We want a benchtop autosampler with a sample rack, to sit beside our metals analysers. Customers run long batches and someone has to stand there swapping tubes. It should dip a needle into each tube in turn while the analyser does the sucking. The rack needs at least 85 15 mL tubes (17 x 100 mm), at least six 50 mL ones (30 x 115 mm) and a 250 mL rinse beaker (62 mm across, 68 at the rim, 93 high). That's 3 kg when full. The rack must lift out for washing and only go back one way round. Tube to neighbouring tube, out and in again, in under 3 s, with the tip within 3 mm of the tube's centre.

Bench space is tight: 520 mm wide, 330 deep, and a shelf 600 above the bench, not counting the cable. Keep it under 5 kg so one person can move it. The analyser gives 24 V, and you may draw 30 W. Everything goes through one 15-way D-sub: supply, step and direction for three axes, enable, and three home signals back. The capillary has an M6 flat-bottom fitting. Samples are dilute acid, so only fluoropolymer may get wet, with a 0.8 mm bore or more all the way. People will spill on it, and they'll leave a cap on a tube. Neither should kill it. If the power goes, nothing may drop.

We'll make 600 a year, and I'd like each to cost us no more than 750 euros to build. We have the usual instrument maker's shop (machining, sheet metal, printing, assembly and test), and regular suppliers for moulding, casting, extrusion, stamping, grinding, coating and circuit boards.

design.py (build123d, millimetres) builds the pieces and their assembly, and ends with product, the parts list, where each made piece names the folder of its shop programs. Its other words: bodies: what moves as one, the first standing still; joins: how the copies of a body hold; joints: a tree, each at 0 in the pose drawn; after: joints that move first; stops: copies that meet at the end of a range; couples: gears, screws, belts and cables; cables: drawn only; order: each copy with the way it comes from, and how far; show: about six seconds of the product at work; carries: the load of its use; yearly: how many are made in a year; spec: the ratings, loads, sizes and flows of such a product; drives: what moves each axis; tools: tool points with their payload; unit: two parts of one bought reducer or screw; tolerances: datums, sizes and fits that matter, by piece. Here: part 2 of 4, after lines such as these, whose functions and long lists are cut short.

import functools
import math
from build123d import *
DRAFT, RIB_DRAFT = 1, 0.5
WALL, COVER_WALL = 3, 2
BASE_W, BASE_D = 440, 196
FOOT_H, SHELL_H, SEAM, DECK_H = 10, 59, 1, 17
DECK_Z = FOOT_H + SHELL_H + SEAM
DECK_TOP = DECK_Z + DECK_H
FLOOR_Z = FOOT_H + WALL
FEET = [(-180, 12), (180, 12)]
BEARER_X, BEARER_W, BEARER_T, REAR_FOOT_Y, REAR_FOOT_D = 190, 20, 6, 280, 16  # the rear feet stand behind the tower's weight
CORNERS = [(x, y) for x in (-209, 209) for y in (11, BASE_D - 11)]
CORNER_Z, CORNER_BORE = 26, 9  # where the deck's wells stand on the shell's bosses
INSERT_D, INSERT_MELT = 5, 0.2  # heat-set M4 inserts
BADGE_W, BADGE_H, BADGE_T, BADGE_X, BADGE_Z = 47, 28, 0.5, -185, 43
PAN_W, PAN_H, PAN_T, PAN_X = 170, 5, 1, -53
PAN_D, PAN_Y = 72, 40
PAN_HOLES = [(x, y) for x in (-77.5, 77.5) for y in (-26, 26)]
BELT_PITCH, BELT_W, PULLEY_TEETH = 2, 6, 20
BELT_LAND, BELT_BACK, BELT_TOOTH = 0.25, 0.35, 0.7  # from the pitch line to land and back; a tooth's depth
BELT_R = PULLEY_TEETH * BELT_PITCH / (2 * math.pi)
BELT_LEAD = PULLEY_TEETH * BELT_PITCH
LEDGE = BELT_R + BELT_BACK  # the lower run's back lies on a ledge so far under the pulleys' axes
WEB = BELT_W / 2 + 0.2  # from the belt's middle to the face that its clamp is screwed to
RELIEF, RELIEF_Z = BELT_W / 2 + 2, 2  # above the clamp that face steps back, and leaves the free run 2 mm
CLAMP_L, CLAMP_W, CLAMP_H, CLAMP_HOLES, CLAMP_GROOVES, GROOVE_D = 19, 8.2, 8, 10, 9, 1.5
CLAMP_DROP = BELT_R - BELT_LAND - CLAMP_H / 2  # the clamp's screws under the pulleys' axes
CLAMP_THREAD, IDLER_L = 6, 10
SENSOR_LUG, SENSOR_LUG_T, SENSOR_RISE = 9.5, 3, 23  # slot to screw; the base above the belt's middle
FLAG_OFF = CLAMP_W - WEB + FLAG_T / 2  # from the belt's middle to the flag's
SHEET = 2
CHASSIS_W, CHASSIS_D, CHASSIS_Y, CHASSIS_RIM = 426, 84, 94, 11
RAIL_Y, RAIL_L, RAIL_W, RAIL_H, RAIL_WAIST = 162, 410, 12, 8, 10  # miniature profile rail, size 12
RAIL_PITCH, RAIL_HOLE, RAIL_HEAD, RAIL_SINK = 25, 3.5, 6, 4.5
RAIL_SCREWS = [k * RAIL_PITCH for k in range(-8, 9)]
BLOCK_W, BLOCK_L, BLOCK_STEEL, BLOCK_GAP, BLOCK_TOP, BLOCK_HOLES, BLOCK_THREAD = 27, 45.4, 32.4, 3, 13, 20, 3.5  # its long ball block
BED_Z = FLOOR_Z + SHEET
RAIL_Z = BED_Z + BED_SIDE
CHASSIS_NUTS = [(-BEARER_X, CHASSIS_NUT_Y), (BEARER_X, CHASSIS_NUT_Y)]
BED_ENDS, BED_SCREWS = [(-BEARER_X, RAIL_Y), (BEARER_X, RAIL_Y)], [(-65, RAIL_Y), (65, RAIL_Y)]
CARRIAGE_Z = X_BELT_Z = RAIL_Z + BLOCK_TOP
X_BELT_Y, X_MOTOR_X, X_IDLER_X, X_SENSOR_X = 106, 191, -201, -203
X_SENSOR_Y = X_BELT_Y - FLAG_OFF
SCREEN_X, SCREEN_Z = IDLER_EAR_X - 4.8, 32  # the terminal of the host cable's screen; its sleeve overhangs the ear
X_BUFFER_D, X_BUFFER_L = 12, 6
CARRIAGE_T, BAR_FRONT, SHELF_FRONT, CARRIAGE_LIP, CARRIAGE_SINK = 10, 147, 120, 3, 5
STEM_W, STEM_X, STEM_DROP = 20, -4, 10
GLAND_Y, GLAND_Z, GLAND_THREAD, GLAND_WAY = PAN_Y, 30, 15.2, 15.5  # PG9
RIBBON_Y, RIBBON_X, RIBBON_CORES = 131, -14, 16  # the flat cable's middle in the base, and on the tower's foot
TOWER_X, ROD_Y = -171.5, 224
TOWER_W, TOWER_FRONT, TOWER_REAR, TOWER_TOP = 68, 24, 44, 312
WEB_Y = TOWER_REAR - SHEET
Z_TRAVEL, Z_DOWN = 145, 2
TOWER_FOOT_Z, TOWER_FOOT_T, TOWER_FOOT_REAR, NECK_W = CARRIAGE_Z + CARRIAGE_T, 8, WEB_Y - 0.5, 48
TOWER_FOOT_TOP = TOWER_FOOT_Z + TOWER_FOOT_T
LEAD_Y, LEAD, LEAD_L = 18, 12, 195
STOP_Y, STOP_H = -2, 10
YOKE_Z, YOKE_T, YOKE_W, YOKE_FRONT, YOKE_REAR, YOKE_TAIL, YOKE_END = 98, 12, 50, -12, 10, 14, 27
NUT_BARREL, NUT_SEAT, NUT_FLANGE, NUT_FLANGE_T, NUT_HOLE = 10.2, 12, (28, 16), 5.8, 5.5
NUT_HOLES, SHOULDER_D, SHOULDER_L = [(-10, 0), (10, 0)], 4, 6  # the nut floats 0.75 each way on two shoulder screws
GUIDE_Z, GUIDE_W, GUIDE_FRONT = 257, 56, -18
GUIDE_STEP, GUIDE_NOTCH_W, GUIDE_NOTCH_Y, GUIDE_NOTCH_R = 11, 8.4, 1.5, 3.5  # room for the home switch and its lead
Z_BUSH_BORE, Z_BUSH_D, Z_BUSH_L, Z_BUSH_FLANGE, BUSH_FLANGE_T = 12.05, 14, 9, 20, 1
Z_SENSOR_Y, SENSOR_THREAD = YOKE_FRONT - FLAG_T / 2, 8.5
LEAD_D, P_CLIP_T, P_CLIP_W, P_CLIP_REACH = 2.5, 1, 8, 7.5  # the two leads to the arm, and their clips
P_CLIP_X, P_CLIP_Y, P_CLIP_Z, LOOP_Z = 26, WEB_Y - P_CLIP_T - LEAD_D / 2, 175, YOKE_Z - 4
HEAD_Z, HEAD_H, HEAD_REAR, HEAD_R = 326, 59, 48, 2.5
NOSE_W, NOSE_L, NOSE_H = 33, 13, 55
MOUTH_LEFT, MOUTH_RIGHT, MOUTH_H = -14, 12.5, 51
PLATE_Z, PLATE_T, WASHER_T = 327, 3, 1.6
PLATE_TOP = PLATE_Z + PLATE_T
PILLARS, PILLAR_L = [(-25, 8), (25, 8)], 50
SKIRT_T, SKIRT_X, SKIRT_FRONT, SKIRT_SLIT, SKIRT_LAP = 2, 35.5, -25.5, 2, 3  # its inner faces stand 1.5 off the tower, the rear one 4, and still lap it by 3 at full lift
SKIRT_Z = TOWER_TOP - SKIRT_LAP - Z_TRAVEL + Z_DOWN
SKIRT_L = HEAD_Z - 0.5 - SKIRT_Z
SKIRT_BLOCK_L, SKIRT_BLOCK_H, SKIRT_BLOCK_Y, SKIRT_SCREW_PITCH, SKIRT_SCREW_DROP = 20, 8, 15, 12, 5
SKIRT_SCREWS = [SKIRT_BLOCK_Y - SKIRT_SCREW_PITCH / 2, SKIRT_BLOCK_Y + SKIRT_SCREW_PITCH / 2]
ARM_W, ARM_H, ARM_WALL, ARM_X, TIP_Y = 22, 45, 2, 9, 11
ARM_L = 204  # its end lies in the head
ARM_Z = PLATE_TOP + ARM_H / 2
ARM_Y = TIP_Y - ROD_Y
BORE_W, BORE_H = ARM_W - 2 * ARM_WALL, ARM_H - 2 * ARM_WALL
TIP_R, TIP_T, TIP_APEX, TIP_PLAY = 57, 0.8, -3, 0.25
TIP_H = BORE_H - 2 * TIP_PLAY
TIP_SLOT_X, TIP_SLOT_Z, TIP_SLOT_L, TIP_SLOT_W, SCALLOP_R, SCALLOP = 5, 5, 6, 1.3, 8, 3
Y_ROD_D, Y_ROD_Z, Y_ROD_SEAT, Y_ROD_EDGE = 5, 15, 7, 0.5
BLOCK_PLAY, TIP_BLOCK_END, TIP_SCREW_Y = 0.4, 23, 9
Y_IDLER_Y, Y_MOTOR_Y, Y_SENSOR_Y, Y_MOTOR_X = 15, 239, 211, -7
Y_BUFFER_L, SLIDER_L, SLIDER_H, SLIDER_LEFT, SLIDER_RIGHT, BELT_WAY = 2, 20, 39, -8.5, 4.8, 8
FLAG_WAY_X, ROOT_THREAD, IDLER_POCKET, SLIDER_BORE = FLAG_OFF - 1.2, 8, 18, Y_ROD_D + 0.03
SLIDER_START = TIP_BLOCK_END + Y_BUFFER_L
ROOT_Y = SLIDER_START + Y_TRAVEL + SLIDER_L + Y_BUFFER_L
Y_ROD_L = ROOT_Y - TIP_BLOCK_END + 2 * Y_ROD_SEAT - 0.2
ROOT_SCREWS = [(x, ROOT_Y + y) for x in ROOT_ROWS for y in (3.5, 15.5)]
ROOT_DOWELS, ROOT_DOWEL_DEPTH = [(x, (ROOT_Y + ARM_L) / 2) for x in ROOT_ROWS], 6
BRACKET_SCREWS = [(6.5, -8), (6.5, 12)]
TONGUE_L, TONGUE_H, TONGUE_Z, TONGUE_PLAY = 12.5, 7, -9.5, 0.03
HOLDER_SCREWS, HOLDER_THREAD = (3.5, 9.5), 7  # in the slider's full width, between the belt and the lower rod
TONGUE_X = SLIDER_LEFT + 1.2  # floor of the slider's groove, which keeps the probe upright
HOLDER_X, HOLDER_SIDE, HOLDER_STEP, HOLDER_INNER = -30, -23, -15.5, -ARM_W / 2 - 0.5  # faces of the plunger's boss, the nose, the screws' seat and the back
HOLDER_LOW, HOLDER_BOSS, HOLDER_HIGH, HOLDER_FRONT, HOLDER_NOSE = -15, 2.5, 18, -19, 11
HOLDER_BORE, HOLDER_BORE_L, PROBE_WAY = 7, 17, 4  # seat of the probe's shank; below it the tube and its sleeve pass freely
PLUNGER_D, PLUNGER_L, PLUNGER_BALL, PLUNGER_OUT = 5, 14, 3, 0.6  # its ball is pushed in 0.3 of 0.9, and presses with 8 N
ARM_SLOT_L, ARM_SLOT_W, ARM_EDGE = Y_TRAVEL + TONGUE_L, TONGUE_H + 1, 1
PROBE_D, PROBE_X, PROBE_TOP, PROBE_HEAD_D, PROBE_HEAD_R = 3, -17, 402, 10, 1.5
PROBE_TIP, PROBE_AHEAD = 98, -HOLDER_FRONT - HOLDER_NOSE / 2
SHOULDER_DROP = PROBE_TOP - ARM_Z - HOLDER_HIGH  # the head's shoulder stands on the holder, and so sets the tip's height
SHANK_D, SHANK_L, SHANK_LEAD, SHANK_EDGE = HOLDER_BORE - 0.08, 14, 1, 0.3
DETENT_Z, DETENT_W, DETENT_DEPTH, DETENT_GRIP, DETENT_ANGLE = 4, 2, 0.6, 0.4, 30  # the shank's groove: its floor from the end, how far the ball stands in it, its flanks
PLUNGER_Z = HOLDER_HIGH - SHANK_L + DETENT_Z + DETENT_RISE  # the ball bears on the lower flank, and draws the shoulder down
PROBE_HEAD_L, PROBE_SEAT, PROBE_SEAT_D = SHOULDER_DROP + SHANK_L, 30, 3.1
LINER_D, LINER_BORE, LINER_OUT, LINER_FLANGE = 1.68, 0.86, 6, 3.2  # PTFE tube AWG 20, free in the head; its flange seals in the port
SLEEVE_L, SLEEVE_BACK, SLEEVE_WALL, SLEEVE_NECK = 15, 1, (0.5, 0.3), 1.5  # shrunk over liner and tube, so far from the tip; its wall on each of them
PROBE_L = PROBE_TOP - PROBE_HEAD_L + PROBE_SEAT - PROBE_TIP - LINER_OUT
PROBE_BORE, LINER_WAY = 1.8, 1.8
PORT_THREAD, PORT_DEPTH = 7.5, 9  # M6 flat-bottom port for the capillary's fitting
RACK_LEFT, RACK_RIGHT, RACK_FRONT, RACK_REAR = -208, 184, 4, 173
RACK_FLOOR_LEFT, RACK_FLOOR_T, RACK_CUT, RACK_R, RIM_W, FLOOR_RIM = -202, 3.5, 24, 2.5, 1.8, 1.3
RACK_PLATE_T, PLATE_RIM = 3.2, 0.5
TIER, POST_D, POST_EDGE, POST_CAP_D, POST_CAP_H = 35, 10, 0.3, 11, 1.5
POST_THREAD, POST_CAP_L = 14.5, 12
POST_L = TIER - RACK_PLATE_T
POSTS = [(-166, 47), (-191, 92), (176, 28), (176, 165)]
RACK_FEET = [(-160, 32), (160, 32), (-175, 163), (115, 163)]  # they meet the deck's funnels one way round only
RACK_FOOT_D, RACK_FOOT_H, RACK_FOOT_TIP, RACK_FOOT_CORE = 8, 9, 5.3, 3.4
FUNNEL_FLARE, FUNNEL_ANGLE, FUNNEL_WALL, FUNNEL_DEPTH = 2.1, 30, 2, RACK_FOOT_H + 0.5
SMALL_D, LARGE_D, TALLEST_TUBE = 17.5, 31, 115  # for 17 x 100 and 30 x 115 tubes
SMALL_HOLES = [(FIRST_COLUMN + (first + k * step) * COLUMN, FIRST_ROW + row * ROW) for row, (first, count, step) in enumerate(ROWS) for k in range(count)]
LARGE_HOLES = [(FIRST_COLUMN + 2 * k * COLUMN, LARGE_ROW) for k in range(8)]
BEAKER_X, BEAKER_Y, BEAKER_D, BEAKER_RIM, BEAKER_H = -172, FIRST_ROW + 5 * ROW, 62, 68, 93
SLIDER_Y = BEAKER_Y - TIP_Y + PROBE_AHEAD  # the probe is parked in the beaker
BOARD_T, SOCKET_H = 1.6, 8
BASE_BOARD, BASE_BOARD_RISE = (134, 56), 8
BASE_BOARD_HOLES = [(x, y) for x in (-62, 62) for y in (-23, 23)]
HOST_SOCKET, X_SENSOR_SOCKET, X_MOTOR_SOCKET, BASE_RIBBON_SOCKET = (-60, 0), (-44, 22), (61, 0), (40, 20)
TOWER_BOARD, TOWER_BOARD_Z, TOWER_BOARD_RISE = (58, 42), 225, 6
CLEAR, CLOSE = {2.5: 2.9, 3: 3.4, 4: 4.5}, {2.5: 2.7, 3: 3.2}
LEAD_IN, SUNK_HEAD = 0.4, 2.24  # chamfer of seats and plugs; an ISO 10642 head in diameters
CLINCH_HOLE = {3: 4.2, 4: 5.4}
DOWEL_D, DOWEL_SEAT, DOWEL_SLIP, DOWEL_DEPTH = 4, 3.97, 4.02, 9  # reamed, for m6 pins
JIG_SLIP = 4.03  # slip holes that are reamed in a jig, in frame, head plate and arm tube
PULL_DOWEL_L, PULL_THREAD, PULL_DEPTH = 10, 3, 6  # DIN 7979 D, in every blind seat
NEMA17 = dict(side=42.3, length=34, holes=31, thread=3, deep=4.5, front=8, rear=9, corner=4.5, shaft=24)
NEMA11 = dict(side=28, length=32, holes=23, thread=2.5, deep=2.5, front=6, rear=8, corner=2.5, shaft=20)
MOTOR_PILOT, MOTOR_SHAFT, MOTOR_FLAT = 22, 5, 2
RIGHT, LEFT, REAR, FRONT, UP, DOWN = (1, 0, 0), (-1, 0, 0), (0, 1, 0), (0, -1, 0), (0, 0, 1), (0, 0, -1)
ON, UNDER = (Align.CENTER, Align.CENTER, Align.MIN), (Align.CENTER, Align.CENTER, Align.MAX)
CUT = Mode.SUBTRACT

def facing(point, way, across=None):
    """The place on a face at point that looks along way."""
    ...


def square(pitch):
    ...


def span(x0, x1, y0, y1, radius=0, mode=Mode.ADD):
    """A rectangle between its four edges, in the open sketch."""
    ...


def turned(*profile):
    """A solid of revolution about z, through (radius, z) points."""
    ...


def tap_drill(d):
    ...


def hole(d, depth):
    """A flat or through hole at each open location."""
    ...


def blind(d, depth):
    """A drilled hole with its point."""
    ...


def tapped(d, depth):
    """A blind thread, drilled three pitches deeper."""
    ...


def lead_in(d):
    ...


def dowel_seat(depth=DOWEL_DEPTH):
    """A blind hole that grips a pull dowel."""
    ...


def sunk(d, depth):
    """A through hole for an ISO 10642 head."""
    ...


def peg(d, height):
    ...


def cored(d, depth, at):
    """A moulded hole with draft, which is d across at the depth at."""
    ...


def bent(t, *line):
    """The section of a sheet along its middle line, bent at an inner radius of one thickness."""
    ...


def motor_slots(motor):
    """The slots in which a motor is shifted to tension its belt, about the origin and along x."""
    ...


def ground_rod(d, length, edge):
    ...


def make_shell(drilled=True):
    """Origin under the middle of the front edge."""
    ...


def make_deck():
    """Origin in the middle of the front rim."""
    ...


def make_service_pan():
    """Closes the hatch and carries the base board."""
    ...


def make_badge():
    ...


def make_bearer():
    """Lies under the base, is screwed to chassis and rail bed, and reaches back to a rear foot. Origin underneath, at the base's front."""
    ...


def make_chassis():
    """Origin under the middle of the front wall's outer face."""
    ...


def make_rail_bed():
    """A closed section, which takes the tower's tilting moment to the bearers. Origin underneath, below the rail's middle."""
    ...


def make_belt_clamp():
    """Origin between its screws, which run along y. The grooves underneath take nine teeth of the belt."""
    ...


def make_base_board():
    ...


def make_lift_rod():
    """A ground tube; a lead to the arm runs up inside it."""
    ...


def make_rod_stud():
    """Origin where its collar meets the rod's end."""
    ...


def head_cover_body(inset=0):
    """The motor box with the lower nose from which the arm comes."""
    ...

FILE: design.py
def head_cup():
    """The recess for a screw's head in the cover's top."""
    return turned((0, 0), (3.7, 0), (3.5, -3), (0, -3))


def make_head_cover():
    """Origin at the height of its rim, between the lift rods."""
    seat = PLATE_TOP + PILLAR_L - HEAD_Z
    with BuildPart() as cover:
        add(head_cover_body())
        add(head_cover_body(COVER_WALL), mode=CUT)
        with BuildSketch(Plane.XZ.offset(TOWER_FRONT + NOSE_L)):  # mouth, wider on the probe's side
            left, right, lean = ARM_X + MOUTH_LEFT, ARM_X + MOUTH_RIGHT, MOUTH_H * math.tan(math.radians(DRAFT))
            Polygon((left, 0), (right, 0), (right - lean, MOUTH_H), (left + lean, MOUTH_H), align=None)
        extrude(amount=-2 * COVER_WALL, mode=CUT)
        with Locations(*[facing((x, y, HEAD_H - COVER_WALL), DOWN) for x, y in PILLARS]):  # cups for the screws
            peg(9.6, HEAD_H - COVER_WALL - seat)
        with Locations(*[(x, y, HEAD_H) for x, y in PILLARS]):
            add(head_cup(), mode=CUT)
            hole(CLEAR[3], HEAD_H - seat)
    return cover.part


def make_skirt():
    """Hangs from the head round the tower, so that no finger gets between them. It is slit behind, to be sprung off. Origin at its lower end, between the lift rods."""
    with BuildPart() as skirt:
        with BuildSketch():
            for out, mode in ((SKIRT_T, Mode.ADD), (0, CUT)):
                span(-SKIRT_X - out, SKIRT_X + out, SKIRT_FRONT - out, HEAD_REAR + out, SKIRT_T + out, mode)
            span(-SKIRT_SLIT / 2, SKIRT_SLIT / 2, 0, HEAD_REAR + 2 * SKIRT_T, mode=CUT)
        extrude(amount=SKIRT_L)
        with Locations(*[facing((side * (SKIRT_X + SKIRT_T), y, PLATE_Z - SKIRT_SCREW_DROP - SKIRT_Z), (side, 0, 0)) for side in (-1, 1) for y in SKIRT_SCREWS]):
            hole(CLEAR[3], SKIRT_T)
    return skirt.part


def make_skirt_block():
    """Held under the head plate by a pillar's screw; its second hole lets it serve on either side. Origin on its top, between the two holes."""
    outer, pillar = SKIRT_X - PILLARS[1][0], SKIRT_BLOCK_Y - PILLARS[1][1]
    with BuildPart() as block:
        with BuildSketch(Plane.XZ):
            span(-3, outer, -SKIRT_BLOCK_H, -1.5)  # passes under the head cover's rim
            span(-3, 6, -SKIRT_BLOCK_H, 0)
        extrude(amount=SKIRT_BLOCK_L / 2, both=True)
        with Locations((0, -pillar, 0), (0, pillar, 0)):
            hole(CLEAR[3], SKIRT_BLOCK_H)
        with Locations(*[facing((outer, side * SKIRT_SCREW_PITCH / 2, -SKIRT_SCREW_DROP), RIGHT) for side in (-1, 1)]):
            tapped(3, 5)
    return block.part


def make_motor_bracket():
    """Origin on the Y motor's axis, in the belt's plane. The foot stands on the head plate, the tab carries the home switch."""
    wall, sole, sensor = Y_MOTOR_X + SHEET / 2, SHEET / 2 - ARM_H / 2, Y_SENSOR_Y - Y_MOTOR_Y
    with BuildPart() as bracket:
        with BuildSketch(Plane.YZ.offset(Y_MOTOR_X)):
            span(sensor - 6, 18, -17, 17)
            add(motor_slots(NEMA11), mode=CUT)
        extrude(amount=SHEET)
        extrude(Plane.XZ.offset(-18) * bent(SHEET, (wall, -17), (wall, sole), (13, sole)), amount=32, dir=FRONT)
        extrude(Plane.XZ.offset(-sensor - 6) * bent(SHEET, (wall, 17), (wall, SENSOR_RISE + SHEET / 2), (21, SENSOR_RISE + SHEET / 2)), amount=12, dir=FRONT)
        with Locations(*[(x, y, sole + SHEET / 2) for x, y in BRACKET_SCREWS], (FLAG_OFF + SENSOR_LUG, sensor, SENSOR_RISE + SHEET)):
            hole(CLEAR[3], SHEET)
    return bracket.part


def make_arm_tube():
    """Origin on its axis, at the tip."""
    with BuildPart() as tube:
        with BuildSketch(Plane.XZ):
            RectangleRounded(ARM_W, ARM_H, ARM_EDGE)
            Rectangle(BORE_W, BORE_H, mode=CUT)
        extrude(amount=-ARM_L)
        with BuildSketch(Plane.YZ.offset(-ARM_W / 2)):  # slot for the probe holder
            with Locations((SLIDER_START + ARM_SLOT_L / 2, TONGUE_Z)):
                SlotCenterToCenter(ARM_SLOT_L, ARM_SLOT_W)
        extrude(amount=ARM_WALL, mode=CUT)
        with Locations(*[facing((-ARM_W / 2, TIP_SCREW_Y, side * Y_ROD_Z), LEFT) for side in (-1, 1)]):
            sunk(3, ARM_WALL)
        with Locations(*[facing((x, y, -ARM_H / 2), DOWN) for x, y in ROOT_SCREWS]):
            hole(CLEAR[3], ARM_WALL)
        with Locations(*[facing((x, y, -ARM_H / 2), DOWN) for x, y in ROOT_DOWELS]):
            hole(JIG_SLIP, ARM_WALL)
    return tube.part


def make_root_block():
    """Fills the tube's root and holds the rods; two dowels square it and the tube to the head plate. Origin on the arm's axis, on its front face."""
    half, low, high, length = (BORE_W - BLOCK_PLAY) / 2, -BORE_H / 2, BORE_H / 2 - BLOCK_PLAY, ARM_L - ROOT_Y
    with BuildPart() as block:
        with BuildSketch(Plane.XZ):
            span(-half, half, low, high)
            span(-RELIEF, half, -BELT_WAY, BELT_WAY, mode=CUT)
            span(FLAG_WAY_X, half, 0, high, mode=CUT)
        extrude(amount=-length)
        chamfer(block.faces().sort_by(Axis.X)[0].edges(), LEAD_IN)
        with Locations(*[facing((0, 0, side * Y_ROD_Z), FRONT) for side in (-1, 1)]):
            blind(Y_ROD_D, Y_ROD_SEAT)
            lead_in(Y_ROD_D)
        with Locations(*[facing((x, y - ROOT_Y, low), DOWN) for x, y in ROOT_SCREWS]):
            tapped(3, ROOT_THREAD)
        with Locations(*[facing((x, y - ROOT_Y, low), DOWN) for x, y in ROOT_DOWELS]):
            dowel_seat(ROOT_DOWEL_DEPTH)
    return block.part


def make_tip_block():
    """Carries the idler and the rods' front ends. Origin as for the tube."""
    left, right, half = -BORE_W / 2, BORE_W / 2 - BLOCK_PLAY, BORE_H / 2 - BLOCK_PLAY
    with BuildPart() as block:
        with BuildSketch(Plane.YZ.offset(left)):
            span(TIP_APEX - 1, TIP_BLOCK_END, -half, half)
            with Locations((TIP_APEX + TIP_R, 0)):
                Circle(TIP_R, mode=Mode.INTERSECT)
            with Locations((Y_IDLER_Y, 0), (TIP_SCREW_Y, -Y_ROD_Z), (TIP_SCREW_Y, Y_ROD_Z)):
                Circle(3 / 2, mode=CUT)
        extrude(amount=right - left)
        chamfer(block.faces().sort_by(Axis.X)[0].outer_wire().edges(), LEAD_IN)
        with BuildSketch(Plane.YZ.offset(-IDLER_L / 2)), Locations((TIP_BLOCK_END, 0)):
            SlotCenterToCenter(2 * (TIP_BLOCK_END - Y_IDLER_Y), IDLER_POCKET)
        extrude(amount=BORE_W, mode=CUT)
        with Locations(*[facing((0, TIP_BLOCK_END, side * Y_ROD_Z), REAR) for side in (-1, 1)]):
            blind(Y_ROD_D, Y_ROD_SEAT)
            lead_in(Y_ROD_D)
    return block.part


def tip_plate_outline(height, scallop):
    """The tip plate seen from the front: a scallop at each end and two T-slots in each side."""
    width = BORE_W - 2 * TIP_PLAY
    with BuildSketch() as outline:
        Rectangle(width, height)
        with GridLocations(0, height + 2 * (SCALLOP_R - scallop), 1, 2):
            Circle(SCALLOP_R, mode=CUT)
        with GridLocations(2 * TIP_SLOT_X, 2 * TIP_SLOT_Z, 2, 2):
            Rectangle(TIP_SLOT_W, TIP_SLOT_L, mode=CUT)
        with GridLocations(width, 2 * TIP_SLOT_Z, 2, 2):
            Rectangle(width - 2 * TIP_SLOT_X, TIP_SLOT_W, mode=CUT)
    return outline.sketch


def make_tip_plate():
    """Origin as for the tube."""
    with BuildPart() as plate:
        with BuildSketch(Plane.YZ), Locations((TIP_APEX + TIP_R, 0)):
            Circle(TIP_R + TIP_T)
            Circle(TIP_R, mode=CUT)
        extrude(amount=BORE_W, both=True)
        extrude(Plane.XZ * tip_plate_outline(TIP_H, SCALLOP), amount=TIP_BLOCK_END, both=True, mode=Mode.INTERSECT)
    return plate.part


def make_y_rod():
    return ground_rod(Y_ROD_D, Y_ROD_L, Y_ROD_EDGE)


def make_slider():
    """Origin on the arm's axis, on its front face."""
    with BuildPart() as slider:
        with BuildSketch(Plane.XZ):
            span(SLIDER_LEFT, SLIDER_RIGHT, -SLIDER_H / 2, SLIDER_H / 2)
            span(-WEB, SLIDER_RIGHT, -LEDGE, BELT_WAY, mode=CUT)
            span(-RELIEF, SLIDER_RIGHT, RELIEF_Z, BELT_WAY, mode=CUT)  # room for the belt's free run
            span(SLIDER_LEFT, TONGUE_X, TONGUE_Z - TONGUE_H / 2, TONGUE_Z + TONGUE_H / 2, mode=CUT)
            with GridLocations(0, 2 * Y_ROD_Z, 1, 2):
                Circle(SLIDER_BORE / 2, mode=CUT)
        extrude(amount=-SLIDER_L)
        with Locations(*[facing((0, SLIDER_L, side * Y_ROD_Z), REAR) for side in (-1, 1)]):
            lead_in(SLIDER_BORE)
        with Locations(*[facing((-WEB, (SLIDER_L + side * CLAMP_HOLES) / 2, -CLAMP_DROP), RIGHT) for side in (-1, 1)]):
            hole(2.5, -WEB - SLIDER_LEFT)
        with Locations(*[facing((TONGUE_X, y, TONGUE_Z), LEFT) for y in HOLDER_SCREWS]):
            tapped(2.5, HOLDER_THREAD)
    return slider.part


def make_probe_holder():
    """Hangs outside the arm by a tongue that reaches through the slot into the slider's groove; the probe's head stands on its top. Origin as for the slider."""
    front, inner = HOLDER_FRONT, HOLDER_INNER
    with BuildPart() as holder:
        with BuildSketch(Plane.YZ.offset(HOLDER_X)):
            span(front, TONGUE_L, HOLDER_LOW, HOLDER_HIGH, 2)
        extrude(amount=inner - HOLDER_X)
        with BuildSketch(Plane.YZ.offset(HOLDER_X)):
            span(front + HOLDER_NOSE, TONGUE_L, HOLDER_LOW, HOLDER_HIGH)
        extrude(amount=HOLDER_STEP - HOLDER_X, mode=CUT)
        with BuildSketch(Plane.YZ.offset(HOLDER_X)):
            span(front, TONGUE_L, HOLDER_LOW, HOLDER_BOSS)
        extrude(amount=HOLDER_SIDE - HOLDER_X, mode=CUT)
        with BuildSketch(Plane.YZ.offset(inner)), Locations((TONGUE_L / 2, TONGUE_Z)):
            RectangleRounded(TONGUE_L, TONGUE_H - TONGUE_PLAY, 1)
        extrude(amount=TONGUE_X - inner)
        with Locations((PROBE_X, -PROBE_AHEAD, HOLDER_HIGH)):
            hole(PROBE_WAY, HOLDER_HIGH - HOLDER_LOW)
            blind(HOLDER_BORE, HOLDER_BORE_L)
            lead_in(HOLDER_BORE)
        with Locations(facing((HOLDER_X, -PROBE_AHEAD, PLUNGER_Z), LEFT)):
            hole(PLUNGER_D, PROBE_X - HOLDER_X)
        with Locations(*[facing((HOLDER_STEP, y, TONGUE_Z), LEFT) for y in HOLDER_SCREWS]):
            hole(CLOSE[2.5], TONGUE_X - HOLDER_STEP)
    return holder.part


def make_probe_tube():
    with BuildPart() as tube:
        with BuildSketch():
            Circle(PROBE_D / 2)
            Circle(PROBE_BORE / 2, mode=CUT)
        extrude(amount=PROBE_L)
    return tube.part


def shank_profile():
    """The probe head's outside as (radius, z): the shank's lead-in, its detent groove, and the shoulder."""
    r, rim, run, floor = SHANK_D / 2, PROBE_HEAD_D / 2, 1 / math.tan(math.radians(DETENT_ANGLE)), DETENT_Z - PROBE_HEAD_L
    lead = [(r - SHANK_LEAD, -PROBE_HEAD_L), (r, SHANK_LEAD * run - PROBE_HEAD_L)]
    groove = [(r, floor - DETENT_DEPTH * run), (r - DETENT_DEPTH, floor), (r - DETENT_DEPTH, floor + DETENT_W), (r, floor + DETENT_W + DETENT_DEPTH * run)]
    return lead, groove, [(r, -SHOULDER_DROP), (rim - SHANK_EDGE, -SHOULDER_DROP), (rim, SHANK_EDGE - SHOULDER_DROP)]


def make_probe_head():
    """Clicks into the holder, so that every probe has the same depth. Origin on its top face."""
    lead, groove, shoulder = shank_profile()
    with BuildPart() as head:
        with BuildSketch(Plane.XZ):
            Polygon((0, -PROBE_HEAD_L), *lead, *groove, *shoulder, (PROBE_HEAD_D / 2, 0), (0, 0), align=None)
        revolve(axis=Axis.Z)
        fillet(head.edges().filter_by(GeomType.CIRCLE).sort_by(Axis.Z)[-1], PROBE_HEAD_R)
        hole(6, PORT_THREAD)
        hole(tap_drill(6), PORT_DEPTH)
        hole(LINER_WAY, PROBE_HEAD_L)
        with Locations(facing((0, 0, -PROBE_HEAD_L), DOWN)):
            hole(PROBE_SEAT_D, PROBE_SEAT)
    return head.part


# ---------------------------------------------------------------- rack
def rimmed(plan, t, rim):
    """A moulded plate with a raised, rounded rim."""
    with BuildPart() as plate:
        extrude(plan, amount=t + rim, taper=DRAFT)
        extrude(Pos(0, 0, t) * offset(plan, -RIM_W, mode=Mode.PRIVATE), amount=rim, mode=CUT)
        fillet(plate.edges().group_by(Axis.Z)[-1] + plate.faces().filter_by(Plane.XY).sort_by(Axis.Z)[1].edges(), 0.45 * rim)
    return plate.part


def rack_foot():
    """Points down from z = 0; its tip slides into the deck's funnel."""
    r, tip = RACK_FOOT_D / 2, RACK_FOOT_TIP / 2
    cone = (r - tip) / math.tan(math.radians(FUNNEL_ANGLE))
    return turned((0, 0), (r, 0), (r - 0.1, cone - RACK_FOOT_H), (tip, -RACK_FOOT_H), (0, -RACK_FOOT_H))


def make_rack_floor():
    with BuildPart() as floor:
        with BuildSketch(mode=Mode.PRIVATE) as plan:
            span(RACK_FLOOR_LEFT, RACK_RIGHT, RACK_FRONT, RACK_REAR)
            chamfer(plan.vertices().group_by(Axis.X)[0].sort_by(Axis.Y)[0], RACK_CUT)
            fillet(plan.vertices(), RACK_R)
        add(rimmed(plan.sketch, RACK_FLOOR_T, FLOOR_RIM))
        with Locations(*[facing((x, y, 0), DOWN) for x, y in POSTS]):
            sunk(4, RACK_FLOOR_T)
        with Locations(*RACK_FEET):
            add(rack_foot())
        fillet([e for e in floor.edges().filter_by(GeomType.CIRCLE) if math.isclose(e.radius, RACK_FOOT_D / 2)], 1)
        with Locations(*[facing((x, y, -RACK_FOOT_H), DOWN) for x, y in RACK_FEET]):
            cored(RACK_FOOT_CORE, RACK_FOOT_H, 0)
    return floor.part


def make_rack_plate():
    with BuildPart() as plate:
        with BuildSketch(mode=Mode.PRIVATE) as plan:
            span(RACK_LEFT, RACK_RIGHT, RACK_FRONT, RACK_REAR, RACK_R)
        add(rimmed(plan.sketch, RACK_PLATE_T, PLATE_RIM))
        with BuildSketch():
            for d, places in ((SMALL_D, SMALL_HOLES), (LARGE_D, LARGE_HOLES), (BEAKER_D + 1, [(BEAKER_X, BEAKER_Y)]), (CLEAR[4], POSTS)):
                with Locations(*places):
                    Circle(d / 2)
        extrude(amount=RACK_PLATE_T, mode=CUT)
    return plate.part


def make_post():
    with BuildPart() as post:
        Cylinder(POST_D / 2, POST_L, align=ON)
        chamfer(post.edges().filter_by(GeomType.CIRCLE), POST_EDGE)
        with Locations(facing((0, 0, 0), DOWN), (0, 0, POST_L)):
            hole(tap_drill(4), POST_L)
            hole(4, POST_THREAD)
    return post.part


def post_cap_profile():
    """The cap's outside as (radius, z), from the tip of its M4 thread; the relief lies in the plate."""
    return [(1.5, -POST_CAP_L), (2, 0.5 - POST_CAP_L), (2, -2), (1.5, -2), (1.5, 0), (POST_CAP_D / 2, 0), (POST_CAP_D / 2, POST_CAP_H - 0.5), (POST_CAP_D / 2 - 0.5, POST_CAP_H)]


def make_post_cap():
    with BuildPart() as cap:
        with BuildSketch(Plane.XZ):
            Polygon((0, -POST_CAP_L), *post_cap_profile(), (0, POST_CAP_H), align=None)
        revolve(axis=Axis.Z)
    return cap.part


# ---------------------------------------------------------------- bought parts
KEY = {"cap": {2.5: 2, 3: 2.5, 4: 3}, "button": {2.5: 1.5, 3: 2, 4: 2.5}, "flat": {3: 2, 4: 2.5}, "set": {3: 1.5, 4: 2}}


@functools.cache
def screw(kind, d, length):
    """ISO 4762 (cap), 7380 (button), 10642 (flat) or 4026 (set)."""
    r = d / 2
    head = {"cap": [(r, 0), (0.75 * d + 0.4, 0), (0.75 * d + 0.4, 0.9 * d), (0.7 * d + 0.3, d), (0, d)],
            "button": [(r, 0), (0.95 * d, 0), (0.95 * d, 0.08 * d), (0.85 * d, 0.24 * d), (0.65 * d, 0.43 * d), (0.42 * d, 0.55 * d), (0, 0.55 * d)],
            "flat": [(r, -0.62 * d), (1.12 * d, 0), (0, 0)],
            "set": [(r, 0), (0, 0)]}[kind]
    with BuildPart() as part:
        add(turned((0, -length), (0.76 * r, -length), (r, 0.12 * d - length), *head))
        with BuildSketch(Plane.XY.offset(head[-1][1])):
            RegularPolygon(KEY[kind][d] / 2, 6, major_radius=False)
        extrude(amount=-0.45 * d, mode=CUT)
    return part.part


@functools.cache
def tapping_screw(length):
    with BuildPart() as part:
        add(turned((0, -length), (0.3, -length), (1.45, 2.3 - length), (1.45, 0), (2.75, 0), (2.75, 1.4), (1.8, 2.4), (0, 2.4)))
        with BuildSketch(Plane.XY.offset(2.4)):
            Rectangle(3, 0.7)
            Rectangle(0.7, 3)
        extrude(amount=-1.4, mode=CUT)
    return part.part


@functools.cache
def sleeve(bore, outside, length, start=0):
    """A washer, spacer, insert, standoff or rubber buffer."""
    return turned((bore / 2, start), (outside / 2, start), (outside / 2, start + length), (bore / 2, start + length))


@functools.cache
def hexagon(flats, length, bore, start=0):
    """A nut or a hexagon standoff."""
    with BuildPart() as part:
        with BuildSketch(Plane.XY.offset(start)):
            RegularPolygon(flats / 2, 6, major_radius=False)
            Circle(bore / 2, mode=CUT)
        extrude(amount=length)
    return part.part


@functools.cache
def lock_nut():
    """ISO 10511 M3."""
    return hexagon(5.5, 2.4, 3) + turned((1.5, 2.4), (2.6, 2.4), (2.2, 4), (1.5, 4))


@functools.cache
def clinch_nut(d):
    shank, body, high = CLINCH_HOLE[d] / 2, {3: 6.3, 4: 7.9}[d] / 2, d / 2
    return turned((d / 2, -0.9), (shank, -0.9), (shank, 0), (body, 0), (body, high), (d / 2, high))


def dowel(d, length):
    return turned((0, 0), (0.4 * d, 0), (d / 2, 0.1 * d), (d / 2, length - 0.1 * d), (0.4 * d, length), (0, length))


def pull_dowel():
    """Its tapped end lies on z = 0 and faces out, so that a screw draws it from its seat."""
    r, end = DOWEL_D / 2, PULL_DOWEL_L
    with BuildPart() as pin:
        add(turned((0, 0), (r - 0.15, 0), (r, 0.15), (r, end - 0.6), (r - 0.2, end), (0, end)))
        with Locations(facing((0, 0, 0), DOWN)):
            tapped(PULL_THREAD, PULL_DEPTH)
    return pin.part


@functools.cache
def bush(bore, outside, length, flange):
    """A flanged polymer bush; the flange seats on z = 0."""
    # Sold oversize for an H7 seat, and drawn as pressed in
    r, end = outside / 2, BUSH_FLANGE_T - length
    return turned((bore / 2, end), (r - 0.45, end), (r, end + 0.8), (r, 0), (flange / 2, 0), (flange / 2, BUSH_FLANGE_T), (bore / 2 + 0.3, BUSH_FLANGE_T), (bore / 2, BUSH_FLANGE_T - 0.3))


def rail_section(play=0):
    w, waist, h = RAIL_W / 2 + play, RAIL_WAIST / 2 + play, RAIL_H
    side = [(w, -play), (w, 0.45 * h), (waist, 0.58 * h), (waist, 0.68 * h), (w, 0.8 * h), (w, 0.95 * h + play), (w - 0.05 * h, h + play)]
    with BuildSketch(Plane.YZ) as section:
        Polygon(*side, *[(-y, z) for y, z in side[::-1]], align=None)
    return section.sketch


def profile_rail():
    """Origin underneath, in its middle."""
    with BuildPart() as rail:
        extrude(rail_section(), amount=RAIL_L / 2, both=True)
        with Locations(*[(x, 0, RAIL_H) for x in RAIL_SCREWS]):
            hole(RAIL_HOLE, RAIL_H)
            hole(RAIL_HEAD, RAIL_SINK)
    return rail.part


def ball_block():
    """A steel block between two sealed end caps. Origin as for the rail."""
    height = BLOCK_TOP - BLOCK_GAP
    with BuildPart() as block:
        with Locations((0, 0, BLOCK_GAP)):
            Box(BLOCK_STEEL, BLOCK_W, height, align=ON)
            chamfer(block.edges().filter_by(Axis.X).group_by(Axis.Z)[-1], 0.3)
            Box(BLOCK_L, BLOCK_W - 0.8, height - 0.5, align=ON)
        extrude(rail_section(0.15), amount=BLOCK_L, both=True, mode=CUT)
        with Locations(*[(x, y, BLOCK_TOP) for x, y in square(BLOCK_HOLES)]):
            hole(3, BLOCK_THREAD)
    return block.part


@functools.cache
def shoulder_screw():
    """The shoulder seats on z = 0; its M3 thread points down."""
    r, top = SHOULDER_D / 2, SHOULDER_L + 3
    with BuildPart() as part:
        add(turned((0, -7), (1.2, -7), (1.5, -6.7), (1.5, -1.5), (1.1, -1.5), (1.1, 0), (r, 0), (r, SHOULDER_L), (3.5, SHOULDER_L), (3.5, top - 0.3), (3.2, top), (0, top)))
        with BuildSketch(Plane.XY.offset(top)):
            RegularPolygon(1, 6, major_radius=False)
        extrude(amount=-1.5, mode=CUT)
    return part.part


def motor_slice(motor, top, length):
    with BuildPart() as body:
        with BuildSketch(Plane.XY.offset(top)) as section:
            Rectangle(motor["side"], motor["side"])
            chamfer(section.vertices(), motor["corner"])
        extrude(amount=-length)
    return body.part


def motor_caps(motor, shaft):
    """Both end caps. The flange lies on z = 0, the shaft points to +z, the socket looks to -y."""
    with BuildPart() as caps:
        add(motor_slice(motor, 0, motor["front"]))
        add(motor_slice(motor, motor["rear"] - motor["length"], motor["rear"]))
        Cylinder(MOTOR_PILOT / 2, 2, align=ON)
        with Locations((0, 0, 2)):
            hole(shaft + 0.2, motor["front"] + 1)
        with Locations(*square(motor["holes"])):
            hole(motor["thread"], motor["deep"])
        with Locations(*[facing((x, y, -motor["length"]), DOWN) for x, y in square(motor["holes"])]):
            hole(motor["thread"], 1.2)
    return caps.part


def motor_stator(motor):
    return motor_slice(motor, -motor["front"], motor["length"] - motor["front"] - motor["rear"])


def motor_plug(motor):
    """The keyed socket on the rear cap, with the lead's plug in it."""
    with BuildPart() as plug:
        with BuildSketch(Plane.XZ.offset(motor["side"] / 2)), Locations((0, motor["rear"] / 2 - motor["length"])):
            Rectangle(14, 4.6)
            with Locations((0, 2.3)):
                Rectangle(5, 1.6)
        extrude(amount=3)
    return plug.part


def motor_shaft(motor):
    with BuildPart() as shaft:
        low, end, r = 1.2 - motor["front"], motor["shaft"], MOTOR_SHAFT / 2
        add(turned((0, low), (r, low), (r, end - 0.3), (r - 0.3, end), (0, end)))
        with BuildSketch(Plane.XY.offset(end)):
            span(MOTOR_FLAT, r, -r, r)
        extrude(amount=-15, mode=CUT)
    return shaft.part


def lead_screw():
    low = 1.2 - NEMA17["front"]
    return turned((0, low), (4, low), (4, LEAD_L - 0.8), (3.2, LEAD_L), (0, LEAD_L))


def lead_nut():
    """The flange's upper face lies on z = 0; the spring that takes up its backlash is in the lower barrel."""
    with BuildPart() as nut:
        with BuildSketch():
            RectangleRounded(*NUT_FLANGE, 5)
            with Locations(*NUT_HOLES):
                Circle(NUT_HOLE / 2, mode=CUT)
        extrude(amount=-NUT_FLANGE_T)
        with Locations((0, 0, 10)):
            Cylinder(NUT_BARREL / 2, 30, align=UNDER)
            hole(8.1, 30)
    return nut.part


def toothed_wheel(bore):
    """Twenty teeth between two flanges, about z = 0."""
    r = BELT_R - BELT_LAND
    with BuildPart() as wheel:
        with BuildSketch():
            Circle(r)
            with PolarLocations(r, PULLEY_TEETH):
                Circle(GROOVE_D / 2, mode=CUT)
        extrude(amount=3.5, both=True)
        with Locations((0, 0, -4), (0, 0, 4)):
            Cylinder(8, 1)
        Cylinder(bore / 2, 9, mode=CUT)
    return wheel.part


def pulley():
    with BuildPart() as wheel:
        add(toothed_wheel(MOTOR_SHAFT))
        add(sleeve(MOTOR_SHAFT, 16, 7, 4.5))
        with Locations(facing((8, 0, 8), RIGHT), facing((0, 8, 8), REAR)):
            hole(3, 6.5)
    return wheel.part


def belt(centres):
    """An endless belt round two pulleys, at the origin and at x = centres."""
    def point(s, out):
        turn, r = math.pi * BELT_R, BELT_R + out
        if s < centres:
            return s, r
        if s < centres + turn:
            return centres + r * math.sin((s - centres) / BELT_R), r * math.cos((s - centres) / BELT_R)
        x, y = point(s - centres - turn, out)
        return centres - x, -y

    tooth = [(-0.6, -BELT_LAND), (-0.25, -BELT_LAND - BELT_TOOTH), (0.25, -BELT_LAND - BELT_TOOTH), (0.6, -BELT_LAND)]
    back = (Pos(centres / 2, 0) * SlotCenterToCenter(centres, 2 * LEDGE)).wire()
    teeth = Wire.make_polygon([point((k + 0.5) * BELT_PITCH + u, out) for k in range(belt_length(centres) // BELT_PITCH) for u, out in tooth])
    return Solid.extrude(Face(back, [teeth]).translate((0, 0, -BELT_W / 2)), (0, 0, BELT_W))


def belt_length(centres):
    return 2 * centres + BELT_LEAD


def home_switch():
    """A slotted optical switch with one lug. Its base lies on z = 0; the flag passes along y."""
    with BuildPart() as switch:
        with BuildSketch(Plane.XZ):
            span(-6, SENSOR_LUG + 3, 0, SENSOR_LUG_T)
            span(-6, 6, 0, 10.8)
            span(-1.6, 1.6, SENSOR_LUG_T, 10.8, mode=CUT)
        extrude(amount=3.2, both=True)
        with Locations((SENSOR_LUG, 0, SENSOR_LUG_T)):
            hole(CLOSE[3], SENSOR_LUG_T)
    return switch.part

@functools.cache
def socket(ways, rows=1):
    """A JST PH header with its keyed plug, standing on z = 0, the pins along y."""
    length, width = 2 * ways + 1.9, 4.5 if rows == 1 else 5
    with BuildPart() as mated:
        Box(width, length, 6, align=ON)
        Box(width - 1, length - 1.2, SOCKET_H, align=ON)
        with Locations((0, 0, SOCKET_H)), GridLocations(2, 2, rows, ways):
            hole(1.3, 2)
    return mated.part


def ribbon_clip():
    """A self-adhesive clip for a flat cable that runs along x."""
    with BuildPart() as clip:
        with BuildSketch(Plane.YZ):
            span(-11, 11, 0, 3.6)
            span(-9, 9, 1, 2.4, mode=CUT)
        extrude(amount=4, both=True)
    return clip.part


def p_clip():
    """Its legs lie on z = 0 and point to +x; the lead runs along y."""
    r = LEAD_D / 2 + P_CLIP_T
    with BuildPart() as clip:
        with BuildSketch(Plane.XZ):
            span(0, P_CLIP_REACH + P_CLIP_W / 2, 0, 2 * P_CLIP_T)
            with Locations((0, r)):
                Circle(r)
                Circle(LEAD_D / 2, mode=CUT)
        extrude(amount=P_CLIP_W / 2, both=True)
        fillet(clip.edges().filter_by(Axis.Z).group_by(Axis.X)[-1], 3)
        with Locations((P_CLIP_REACH, 0, 2 * P_CLIP_T)):
            hole(CLOSE[3], 2 * P_CLIP_T)
    return clip.part


@functools.cache
def rubber_pad(d, height):
    """Self-adhesive; it sticks to z = 0 and points down."""
    return turned((0, 0), (d / 2, 0), (0.42 * d, -height), (0, -height))


def rubber_foot():
    with BuildPart() as foot:
        with Locations((0, 0, -FOOT_H / 2)):
            Cone(12.5 / 2, 15 / 2, FOOT_H)
        fillet(foot.edges().group_by(Axis.Z)[0], 1.1)
        hole(3.3, FOOT_H)
        with Locations((0, 0, -2.8)):
            hole(6.8, FOOT_H)
        add(sleeve(3.3, 8.4, 1, -2.8), mode=CUT)
    return foot.part


def screw_cap():
    r = CORNER_BORE / 2
    return turned((0, 0), (r - 1, 0), (r - 1, -4), (r - 0.4, -4), (r + 0.15, -3), (r + 0.15, 0), (6.2, 0), (6.2, 0.7), (5.4, 1.2), (0, 1.4))


def stud_buffer():
    """Its plate seats on z = 0, its M4 stud points down."""
    return turned((0, -10), (2, -10), (2, 0), (7.5, 0), (6.3, STOP_H), (0, STOP_H))


TERMINAL_HOLE = 3.2  # hole in the ring
TERMINAL_B = 5.7  # ring's outer diameter
TERMINAL_T = 0.75  # ring thickness
TERMINAL_F = 5  # from the stud's axis to the sleeve
TERMINAL_H = 10  # sleeve length
TERMINAL_BARREL = 3.3  # barrel's outer diameter; its bore is BARREL - 2 T
TERMINAL_BARRELL = 4.8  # barrel length
TERMINAL_SLEEVE = 4.3  # sleeve diameter before crimping


def make_terminal_terminal():
    with BuildPart() as terminal:
        with BuildSketch():
            Circle(TERMINAL_B / 2)
            with Locations((TERMINAL_F / 2 - 0.1, 0)):
                Rectangle(TERMINAL_F - 0.2, 0.85 * TERMINAL_BARREL)  # the neck, which runs into the barrel
            Circle(TERMINAL_HOLE / 2, mode=Mode.SUBTRACT)
        extrude(amount=TERMINAL_T)
        with BuildSketch(Plane.YZ.offset(TERMINAL_F - 0.8)):
            with Locations((0, TERMINAL_BARREL / 2)):
                Circle(TERMINAL_BARREL / 2)
                Circle(TERMINAL_BARREL / 2 - TERMINAL_T, mode=Mode.SUBTRACT)
        extrude(amount=TERMINAL_BARRELL)
    return terminal.part


def make_terminal_sleeve():
    with BuildPart() as sleeve:
        with BuildSketch(Plane.YZ.offset(TERMINAL_F)):
            with Locations((0, TERMINAL_BARREL / 2)):
                Circle(TERMINAL_SLEEVE / 2)
                Circle(TERMINAL_BARREL / 2 + 0.03, mode=Mode.SUBTRACT)
        extrude(amount=TERMINAL_H)
        fillet(sleeve.edges().filter_by(GeomType.CIRCLE).group_by(Axis.X)[-1].sort_by(SortBy.RADIUS)[-1], 0.2)
    return sleeve.part


def probe_liner():
    """Origin at its tip."""
    bore, r, floor = LINER_BORE / 2, LINER_D / 2, PROBE_TOP - PORT_DEPTH - PROBE_TIP
    return turned((bore, 0), (r, 0), (r, floor), (LINER_FLANGE / 2, floor), (LINER_FLANGE / 2, floor + 0.3), (bore, floor + 0.3))


def tip_sleeve():
    """As shrunk on: its inner wall melts, and seals the tube's end to the liner. Origin at the liner's tip."""
    liner, tube, top = LINER_D / 2, PROBE_D / 2, SLEEVE_BACK + SLEEVE_L
    nose, barrel = liner + SLEEVE_WALL[0], tube + SLEEVE_WALL[1]
    return turned((liner, SLEEVE_BACK), (nose, SLEEVE_BACK), (nose, LINER_OUT - SLEEVE_NECK - 0.3), (barrel, LINER_OUT - 0.3), (barrel, top), (tube, top), (tube, LINER_OUT), (liner, LINER_OUT))


GLAND_L, HOST_CABLE_D = 17, 7.5


GROMMET_HOLE = 4  # hole in the panel
GROMMET_T = 1  # panel thickness
GROMMET_BORE = 2.5  # bore, for the cable
GROMMET_OD = 6.5  # flange diameter
GROMMET_F = 1.2  # flange thickness, each side
GROMMET_H = 3.4  # height over all
GROMMET_SKIN = 0  # skin that closes the bore at the outer face, 0 if open


def make_grommet_grommet():
    with BuildPart() as grommet:
        with Locations((0, 0, GROMMET_F / 2), (0, 0, -GROMMET_T - GROMMET_F / 2)):
            Cylinder(GROMMET_OD / 2, GROMMET_F)
        fillet(grommet.edges(), 0.4 * GROMMET_F)
        with Locations((0, 0, -GROMMET_T / 2)):
            Cylinder(GROMMET_HOLE / 2, GROMMET_T)  # the groove that the panel sits in
        with Locations((0, 0, GROMMET_F - GROMMET_SKIN)):
            Cylinder(GROMMET_BORE / 2, GROMMET_H - GROMMET_SKIN, align=(Align.CENTER, Align.CENTER, Align.MAX), mode=Mode.SUBTRACT)
        rims = grommet.edges().filter_by(GeomType.CIRCLE).filter_by(lambda e: abs(e.radius - GROMMET_BORE / 2) < 0.01).sort_by(Axis.Z)
        fillet(rims[:1] if GROMMET_SKIN else rims, 0.2 * GROMMET_F)
    return grommet.part


def gland_body():
    """Its hexagon seats on z = 0, the cable leaves along +z."""
    r = GLAND_THREAD / 2
    with BuildPart() as body:
        add(turned((4.2, -8), (r, -8), (r, 12), (7, 15.5), (5, GLAND_L), (4.2, GLAND_L)))
        add(hexagon(17, 3, 9))
        add(hexagon(17, 7, 9, 5))
        add(sleeve(8.4, 11, 9, 6), mode=CUT)
    return body.part


def ball_plunger():
    """The tip of its sprung ball lies at the origin; the threaded body runs up."""
    r, nose, end = PLUNGER_D / 2, PLUNGER_OUT, PLUNGER_OUT + PLUNGER_L
    with BuildPart() as part:
        add(turned((0, nose), (r - 0.4, nose), (r, nose + 0.4), (r, end - 0.4), (r - 0.4, end), (0, end)))
        with Locations((0, 0, PLUNGER_BALL / 2)):
            Sphere(PLUNGER_BALL / 2)
        with BuildSketch(Plane.XY.offset(end)):
            RegularPolygon(2.5 / 2, 6, major_radius=False)
        extrude(amount=-2, mode=CUT)
    return part.part


def beaker():
    r, rim, wall = BEAKER_D / 2, BEAKER_RIM / 2, 1.1
    with BuildPart() as cup:
        with BuildSketch(Plane.XZ):
            with BuildLine():
                FilletPolyline((0, 0), (r - 1.6, 0), (r, BEAKER_H - 18), radius=5)
                RadiusArc((r, BEAKER_H - 18), (rim, BEAKER_H), 48)
                Line((rim, BEAKER_H), (rim - wall, BEAKER_H))
                RadiusArc((rim - wall, BEAKER_H), (r - wall, BEAKER_H - 18), -49)
                FilletPolyline((r - wall, BEAKER_H - 18), (r - 1.6 - wall, wall), (0, wall), radius=4)
                Line((0, wall), (0, 0))
            make_face()
        revolve(axis=Axis.Z)
    return cup.part


DSUB_SCREWS, HOOD_L, HOOD_STEP = 33.3, 38, 20  # DA-15
HOOD_T, HOOD_SEAM, HOOD_LEDGE = 15, 0.4, 1.2
HOOD_SCREWS, HOOD_GRIP, HOOD_RECESS = [(13.5, -8.5), (13.5, 8.5)], 9, 6.4


def plug_hood():
    """Both halves, with the seam between them. The cable enters at the origin; the plug points along +x."""
    with BuildPart() as hood:
        with BuildSketch() as plan:
            side = [(0, 8), (8, 8), (9, 10), (18, 13), (HOOD_STEP, 13), (HOOD_STEP, 19.7), (HOOD_L, 19.7)]
            Polygon(*[(x, -y) for x, y in side], *side[::-1], align=None)
        extrude(amount=HOOD_T / 2, both=True)
        chamfer(hood.edges().filter_by(Axis.X).filter_by(lambda e: e.length > HOOD_L / 3), 1.5)
        fillet(hood.faces().sort_by(Axis.X)[0].edges(), 1.5)
        with BuildSketch():  # seam
            Rectangle(2 * HOOD_L, 2 * HOOD_L)
            add(offset(plan.sketch, -HOOD_SEAM, kind=Kind.INTERSECTION, mode=Mode.PRIVATE), mode=CUT)
        extrude(amount=HOOD_SEAM / 2, both=True, mode=CUT)
        with BuildSketch(Plane.YZ), GridLocations(DSUB_SCREWS + 4, HOOD_T, 2, 2):  # ledges over the locking screws
            Rectangle(8, 2 * HOOD_LEDGE)
        extrude(amount=HOOD_L, mode=CUT)
        with Locations((27, 0, -HOOD_T / 2), (27, 0, HOOD_T / 2)):
            Box(9, 14, 1, mode=CUT)
        with Locations(*[facing((x, y, side * HOOD_T / 2), (0, 0, side)) for x, y in HOOD_SCREWS for side in (-1, 1)]):
            hole(HOOD_RECESS, (HOOD_T - HOOD_GRIP) / 2)
            hole(CLOSE[2.5], HOOD_T / 2)
        with Locations(facing((0, 0, 0), LEFT)):
            hole(8, 11)
        with Locations(*[facing((HOOD_STEP, side * DSUB_SCREWS / 2, 0), LEFT) for side in (-1, 1)]):
            hole(2.8, HOOD_L)
    return hood.part


def plug_shell():
    with BuildPart() as shell:
        with BuildSketch(Plane.YZ.offset(HOOD_L)) as section:
            Trapezoid(26.8, 9.2, 80)
            fillet(section.vertices(), 2.6)
        extrude(amount=6)
        with BuildSketch(Plane.YZ.offset(HOOD_L + 6)):
            offset(section.sketch_local, amount=-0.5)
            for z, pins in ((-1.4, 8), (1.4, 7)):
                with Locations((0, z)), GridLocations(2.74, 0, pins, 1):
                    Circle(0.5, mode=CUT)
        extrude(amount=-5, mode=CUT)
    return shell.part


def plug_screw():
    return turned((0, HOOD_STEP - HOOD_L - 4), (1.4, HOOD_STEP - HOOD_L - 4), (1.4, 0), (2.7, 0), (2.7, 21.5), (2.2, 22), (0, 22))


# ---------------------------------------------------------------- places
TOWER = Pos(TOWER_X, ROD_Y, 0)
ARM = TOWER * Pos(ARM_X, ARM_Y, ARM_Z)
SLIDER = ARM * Pos(0, SLIDER_Y, 0)
PROBE = TOWER * Pos(ARM_X + PROBE_X, BEAKER_Y - ROD_Y, 0)
CARRIAGE = Pos(TOWER_X, RAIL_Y, CARRIAGE_Z)
PAN = Pos(PAN_X, PAN_Y, FOOT_H - PAN_H)
BASE_BOARD_AT = PAN * Pos(0, 0, BASE_BOARD_RISE)
TOWER_BOARD_AT = TOWER * facing((0, TOWER_REAR - TOWER_BOARD_RISE, TOWER_BOARD_Z), FRONT, RIGHT)
X_MOTOR = facing((X_MOTOR_X, CHASSIS_Y, X_BELT_Z), REAR, UP)
Y_MOTOR = ARM * facing((Y_MOTOR_X, Y_MOTOR_Y, 0), RIGHT, FRONT)
Z_MOTOR = TOWER * Pos(0, LEAD_Y, TOWER_FOOT_Z)
IN_MESH = Rot(0, 0, 180 / PULLEY_TEETH)
X_ROTOR, Y_ROTOR = X_MOTOR * Rot(0, 0, -90) * IN_MESH, Y_MOTOR * Rot(0, 0, 180) * IN_MESH  # the pulleys' set screws face the open sides
X_PULLEY, Y_PULLEY = X_ROTOR * Pos(0, 0, X_BELT_Y - CHASSIS_Y), Y_ROTOR * Pos(0, 0, -Y_MOTOR_X)
X_IDLER = facing((X_IDLER_X, X_BELT_Y, X_BELT_Z), REAR, UP) * IN_MESH
Y_IDLER = ARM * facing((0, Y_IDLER_Y, 0), RIGHT, UP) * IN_MESH
X_CLAMP = facing((TOWER_X + STEM_X, X_BELT_Y + WEB - CLAMP_W / 2, X_BELT_Z - CLAMP_DROP), UP, LEFT)
Y_CLAMP = SLIDER * facing((CLAMP_W / 2 - WEB, SLIDER_L / 2, -CLAMP_DROP), UP, FRONT)
CLAMPS = (X_CLAMP, Y_CLAMP)
X_SENSOR = facing((X_SENSOR_X, X_SENSOR_Y, X_BELT_Z + SENSOR_RISE), DOWN, REAR)
Y_SENSOR = ARM * facing((FLAG_OFF, Y_SENSOR_Y, SENSOR_RISE), DOWN, RIGHT)
Z_SENSOR = TOWER * facing((0, Z_SENSOR_Y, GUIDE_Z + GUIDE_STEP), DOWN, REAR)
SCREEN = facing((SCREEN_X, CHASSIS_Y, SCREEN_Z), FRONT, RIGHT)
STOP = TOWER * Pos(0, STOP_Y, TOWER_FOOT_TOP)
STOP_SPACER_L = YOKE_Z - Z_DOWN - STOP_H - TOWER_FOOT_TOP
LIFT_FLAG = TOWER * facing((0, YOKE_FRONT, YOKE_Z + YOKE_T / 2), FRONT, RIGHT)
P_CLIPS = [TOWER * facing((side * P_CLIP_X, WEB_Y, P_CLIP_Z), FRONT, (-side, 0, 0)) for side in (-1, 1)]
GLAND = Pos(-BASE_W / 2, 0, FOOT_H + SHELL_H) * Rot(0, -DRAFT, 0) * facing((0, GLAND_Y, GLAND_Z - FOOT_H - SHELL_H), LEFT, REAR)
PLUG = Pos(-299, 123, 25.1) * Rot(0, 0, 199) * Rot(0, 14, 0) * Rot(34, 0, 0)
BADGE = Pos(0, 0, FOOT_H + SHELL_H) * Rot(DRAFT, 0, 0) * facing((BADGE_X, 0, BADGE_Z - FOOT_H - SHELL_H), FRONT, RIGHT)

if __name__ == "__main__":
    bearer, post, plate, switch, clamp = make_bearer(), make_post(), make_rack_plate(), home_switch(), make_belt_clamp()
    lift_rod, stud, y_rod, post_cap, foot, cap, clip = make_lift_rod(), make_rod_stud(), make_y_rod(), make_post_cap(), rubber_foot(), screw_cap(), ribbon_clip()
    drive_pulley, idler, pin, pull_pin, lock_screw, lead_clip = pulley(), toothed_wheel(7.1), dowel(DOWEL_D, 12), pull_dowel(), plug_screw(), p_clip()
    assembly = Compound(children=[
        Pos(0, 0, FOOT_H) * make_shell(),  # Shell-1
        *[Pos(x, y, CORNER_Z) * sleeve(4, INSERT_D, 8, -8) for x, y in CORNERS],  # Deck insert
        *[Pos(x, y, FOOT_H) * foot for x, y in FEET],  # Foot
        *[Pos(x, y, FOOT_H) * sleeve(3.3, 8.4, 1, -2.8) for x, y in FEET],  # Foot washer
        *[facing((x, y, FOOT_H - 2.8), DOWN) * tapping_screw(13) for x, y in FEET],  # Foot screw
        BADGE * make_badge(),  # Badge-1
        Pos(0, 0, DECK_Z) * make_deck(),  # Deck-1
        *[Pos(x, y, CORNER_Z + WALL) * screw("cap", 4, 12) for x, y in CORNERS],  # Deck screw
        *[Pos(x, y, DECK_TOP) * cap for x, y in CORNERS],  # Screw cap
        PAN * make_service_pan(),  # Service pan-1
        *[PAN * facing((x, y, 0), DOWN) * tapping_screw(9.5) for x, y in PAN_HOLES],  # Pan screw
        *[PAN * Pos(x, y) * sleeve(3, CLINCH_HOLE[3], BASE_BOARD_RISE) for x, y in BASE_BOARD_HOLES],  # Pan standoff
        BASE_BOARD_AT * make_base_board(),  # Base board-1
        *[BASE_BOARD_AT * Pos(x, y, BOARD_T) * screw("button", 3, 6) for x, y in BASE_BOARD_HOLES],  # Base board screw
        BASE_BOARD_AT * Pos(*HOST_SOCKET, BOARD_T) * socket(8, 2),  # Host socket-1
        BASE_BOARD_AT * Pos(*X_MOTOR_SOCKET, BOARD_T) * socket(4),  # Motor socket-1
        BASE_BOARD_AT * Pos(*X_SENSOR_SOCKET, BOARD_T) * Rot(0, 0, 90) * socket(3),  # Switch socket-1
        Pos(0, CHASSIS_Y, FLOOR_Z) * make_chassis(),  # Chassis-1
        *[Pos(x, y, FLOOR_Z + SHEET) * clinch_nut(4) for x, y in CHASSIS_NUTS],  # Chassis nut
        *[Pos(x, 0, FOOT_H - BEARER_T) * bearer for x in (-BEARER_X, BEARER_X)],  # Bearer
        *[Pos(x, REAR_FOOT_Y, FOOT_H - BEARER_T) * rubber_pad(REAR_FOOT_D, FOOT_H - BEARER_T) for x in (-BEARER_X, BEARER_X)],  # Rear foot
        *[facing((x, y, FOOT_H - BEARER_T), DOWN) * screw("flat", 4, 16) for x, y in CHASSIS_NUTS + BED_ENDS],  # Chassis screw
        SCREEN * facing((0, 0, -SHEET), DOWN) * clinch_nut(3),  # Screen nut-1
        SCREEN * make_terminal_terminal(),  # Screen terminal-1
        SCREEN * make_terminal_sleeve(),  # Terminal sleeve-1
        SCREEN * Pos(0, 0, TERMINAL_T) * screw("button", 3, 5),  # Screen screw-1
        Pos(4, RIBBON_Y, FLOOR_Z + SHEET) * clip,  # Ribbon clip-1
        GLAND * gland_body(),  # Gland-1
        GLAND * sleeve(HOST_CABLE_D, 11, 9, 6),  # Gland seal-1
        GLAND * hexagon(18, 2.8, GLAND_THREAD, -WALL - 2.8),  # Gland nut-1
        PLUG * plug_hood(),  # Plug hood-1
        PLUG * plug_shell(),  # Plug shell-1
        *[PLUG * facing((HOOD_STEP, side * DSUB_SCREWS / 2, 0), LEFT) * lock_screw for side in (-1, 1)],  # Plug screw
        *[PLUG * facing((x, y, -HOOD_GRIP / 2), DOWN) * screw("button", 2.5, 12) for x, y in HOOD_SCREWS],  # Hood screw
        *[PLUG * Pos(x, y, HOOD_GRIP / 2) * hexagon(5, 2, 2.5) for x, y in HOOD_SCREWS],  # Hood nut
        Pos(0, RAIL_Y, BED_Z) * make_rail_bed(),  # Rail bed-1
        *[facing((x, y, FLOOR_Z), DOWN) * screw("button", 4, 8) for x, y in BED_SCREWS],  # Bed screw
        Pos(0, RAIL_Y, RAIL_Z) * profile_rail(),  # X rail-1
        Pos(TOWER_X, RAIL_Y, RAIL_Z) * ball_block(),  # Ball block-1
        *[Pos(x, RAIL_Y, RAIL_Z + RAIL_H - RAIL_SINK) * screw("cap", 3, 8) for x in RAIL_SCREWS],  # Rail screw
        *[facing((side * (CHASSIS_W / 2 - SHEET), RAIL_Y, CARRIAGE_Z + CARRIAGE_T / 2), (side, 0, 0)) * rubber_pad(X_BUFFER_D, X_BUFFER_L) for side in (-1, 1)],  # X buffer
        X_MOTOR * motor_caps(NEMA17, MOTOR_SHAFT),  # X motor caps-1
        X_MOTOR * motor_stator(NEMA17),  # X motor stator-1
        X_MOTOR * motor_plug(NEMA17),  # X motor plug-1
        X_ROTOR * motor_shaft(NEMA17),  # X motor shaft-1
        *[X_MOTOR * Pos(x, y, SHEET) * screw("cap", 3, 6) for x, y in square(NEMA17["holes"])],  # X motor screw
        *[at * drive_pulley for at in (X_PULLEY, Y_PULLEY)],  # Pulley
        *[at * facing(point, way) * screw("set", 3, 5) for at in (X_PULLEY, Y_PULLEY) for point, way in (((MOTOR_FLAT + 5, 0, 8), RIGHT), ((0, MOTOR_SHAFT / 2 + 5, 8), REAR))],  # Pulley screw
        *[at * idler for at in (X_IDLER, Y_IDLER)],  # Idler wheel
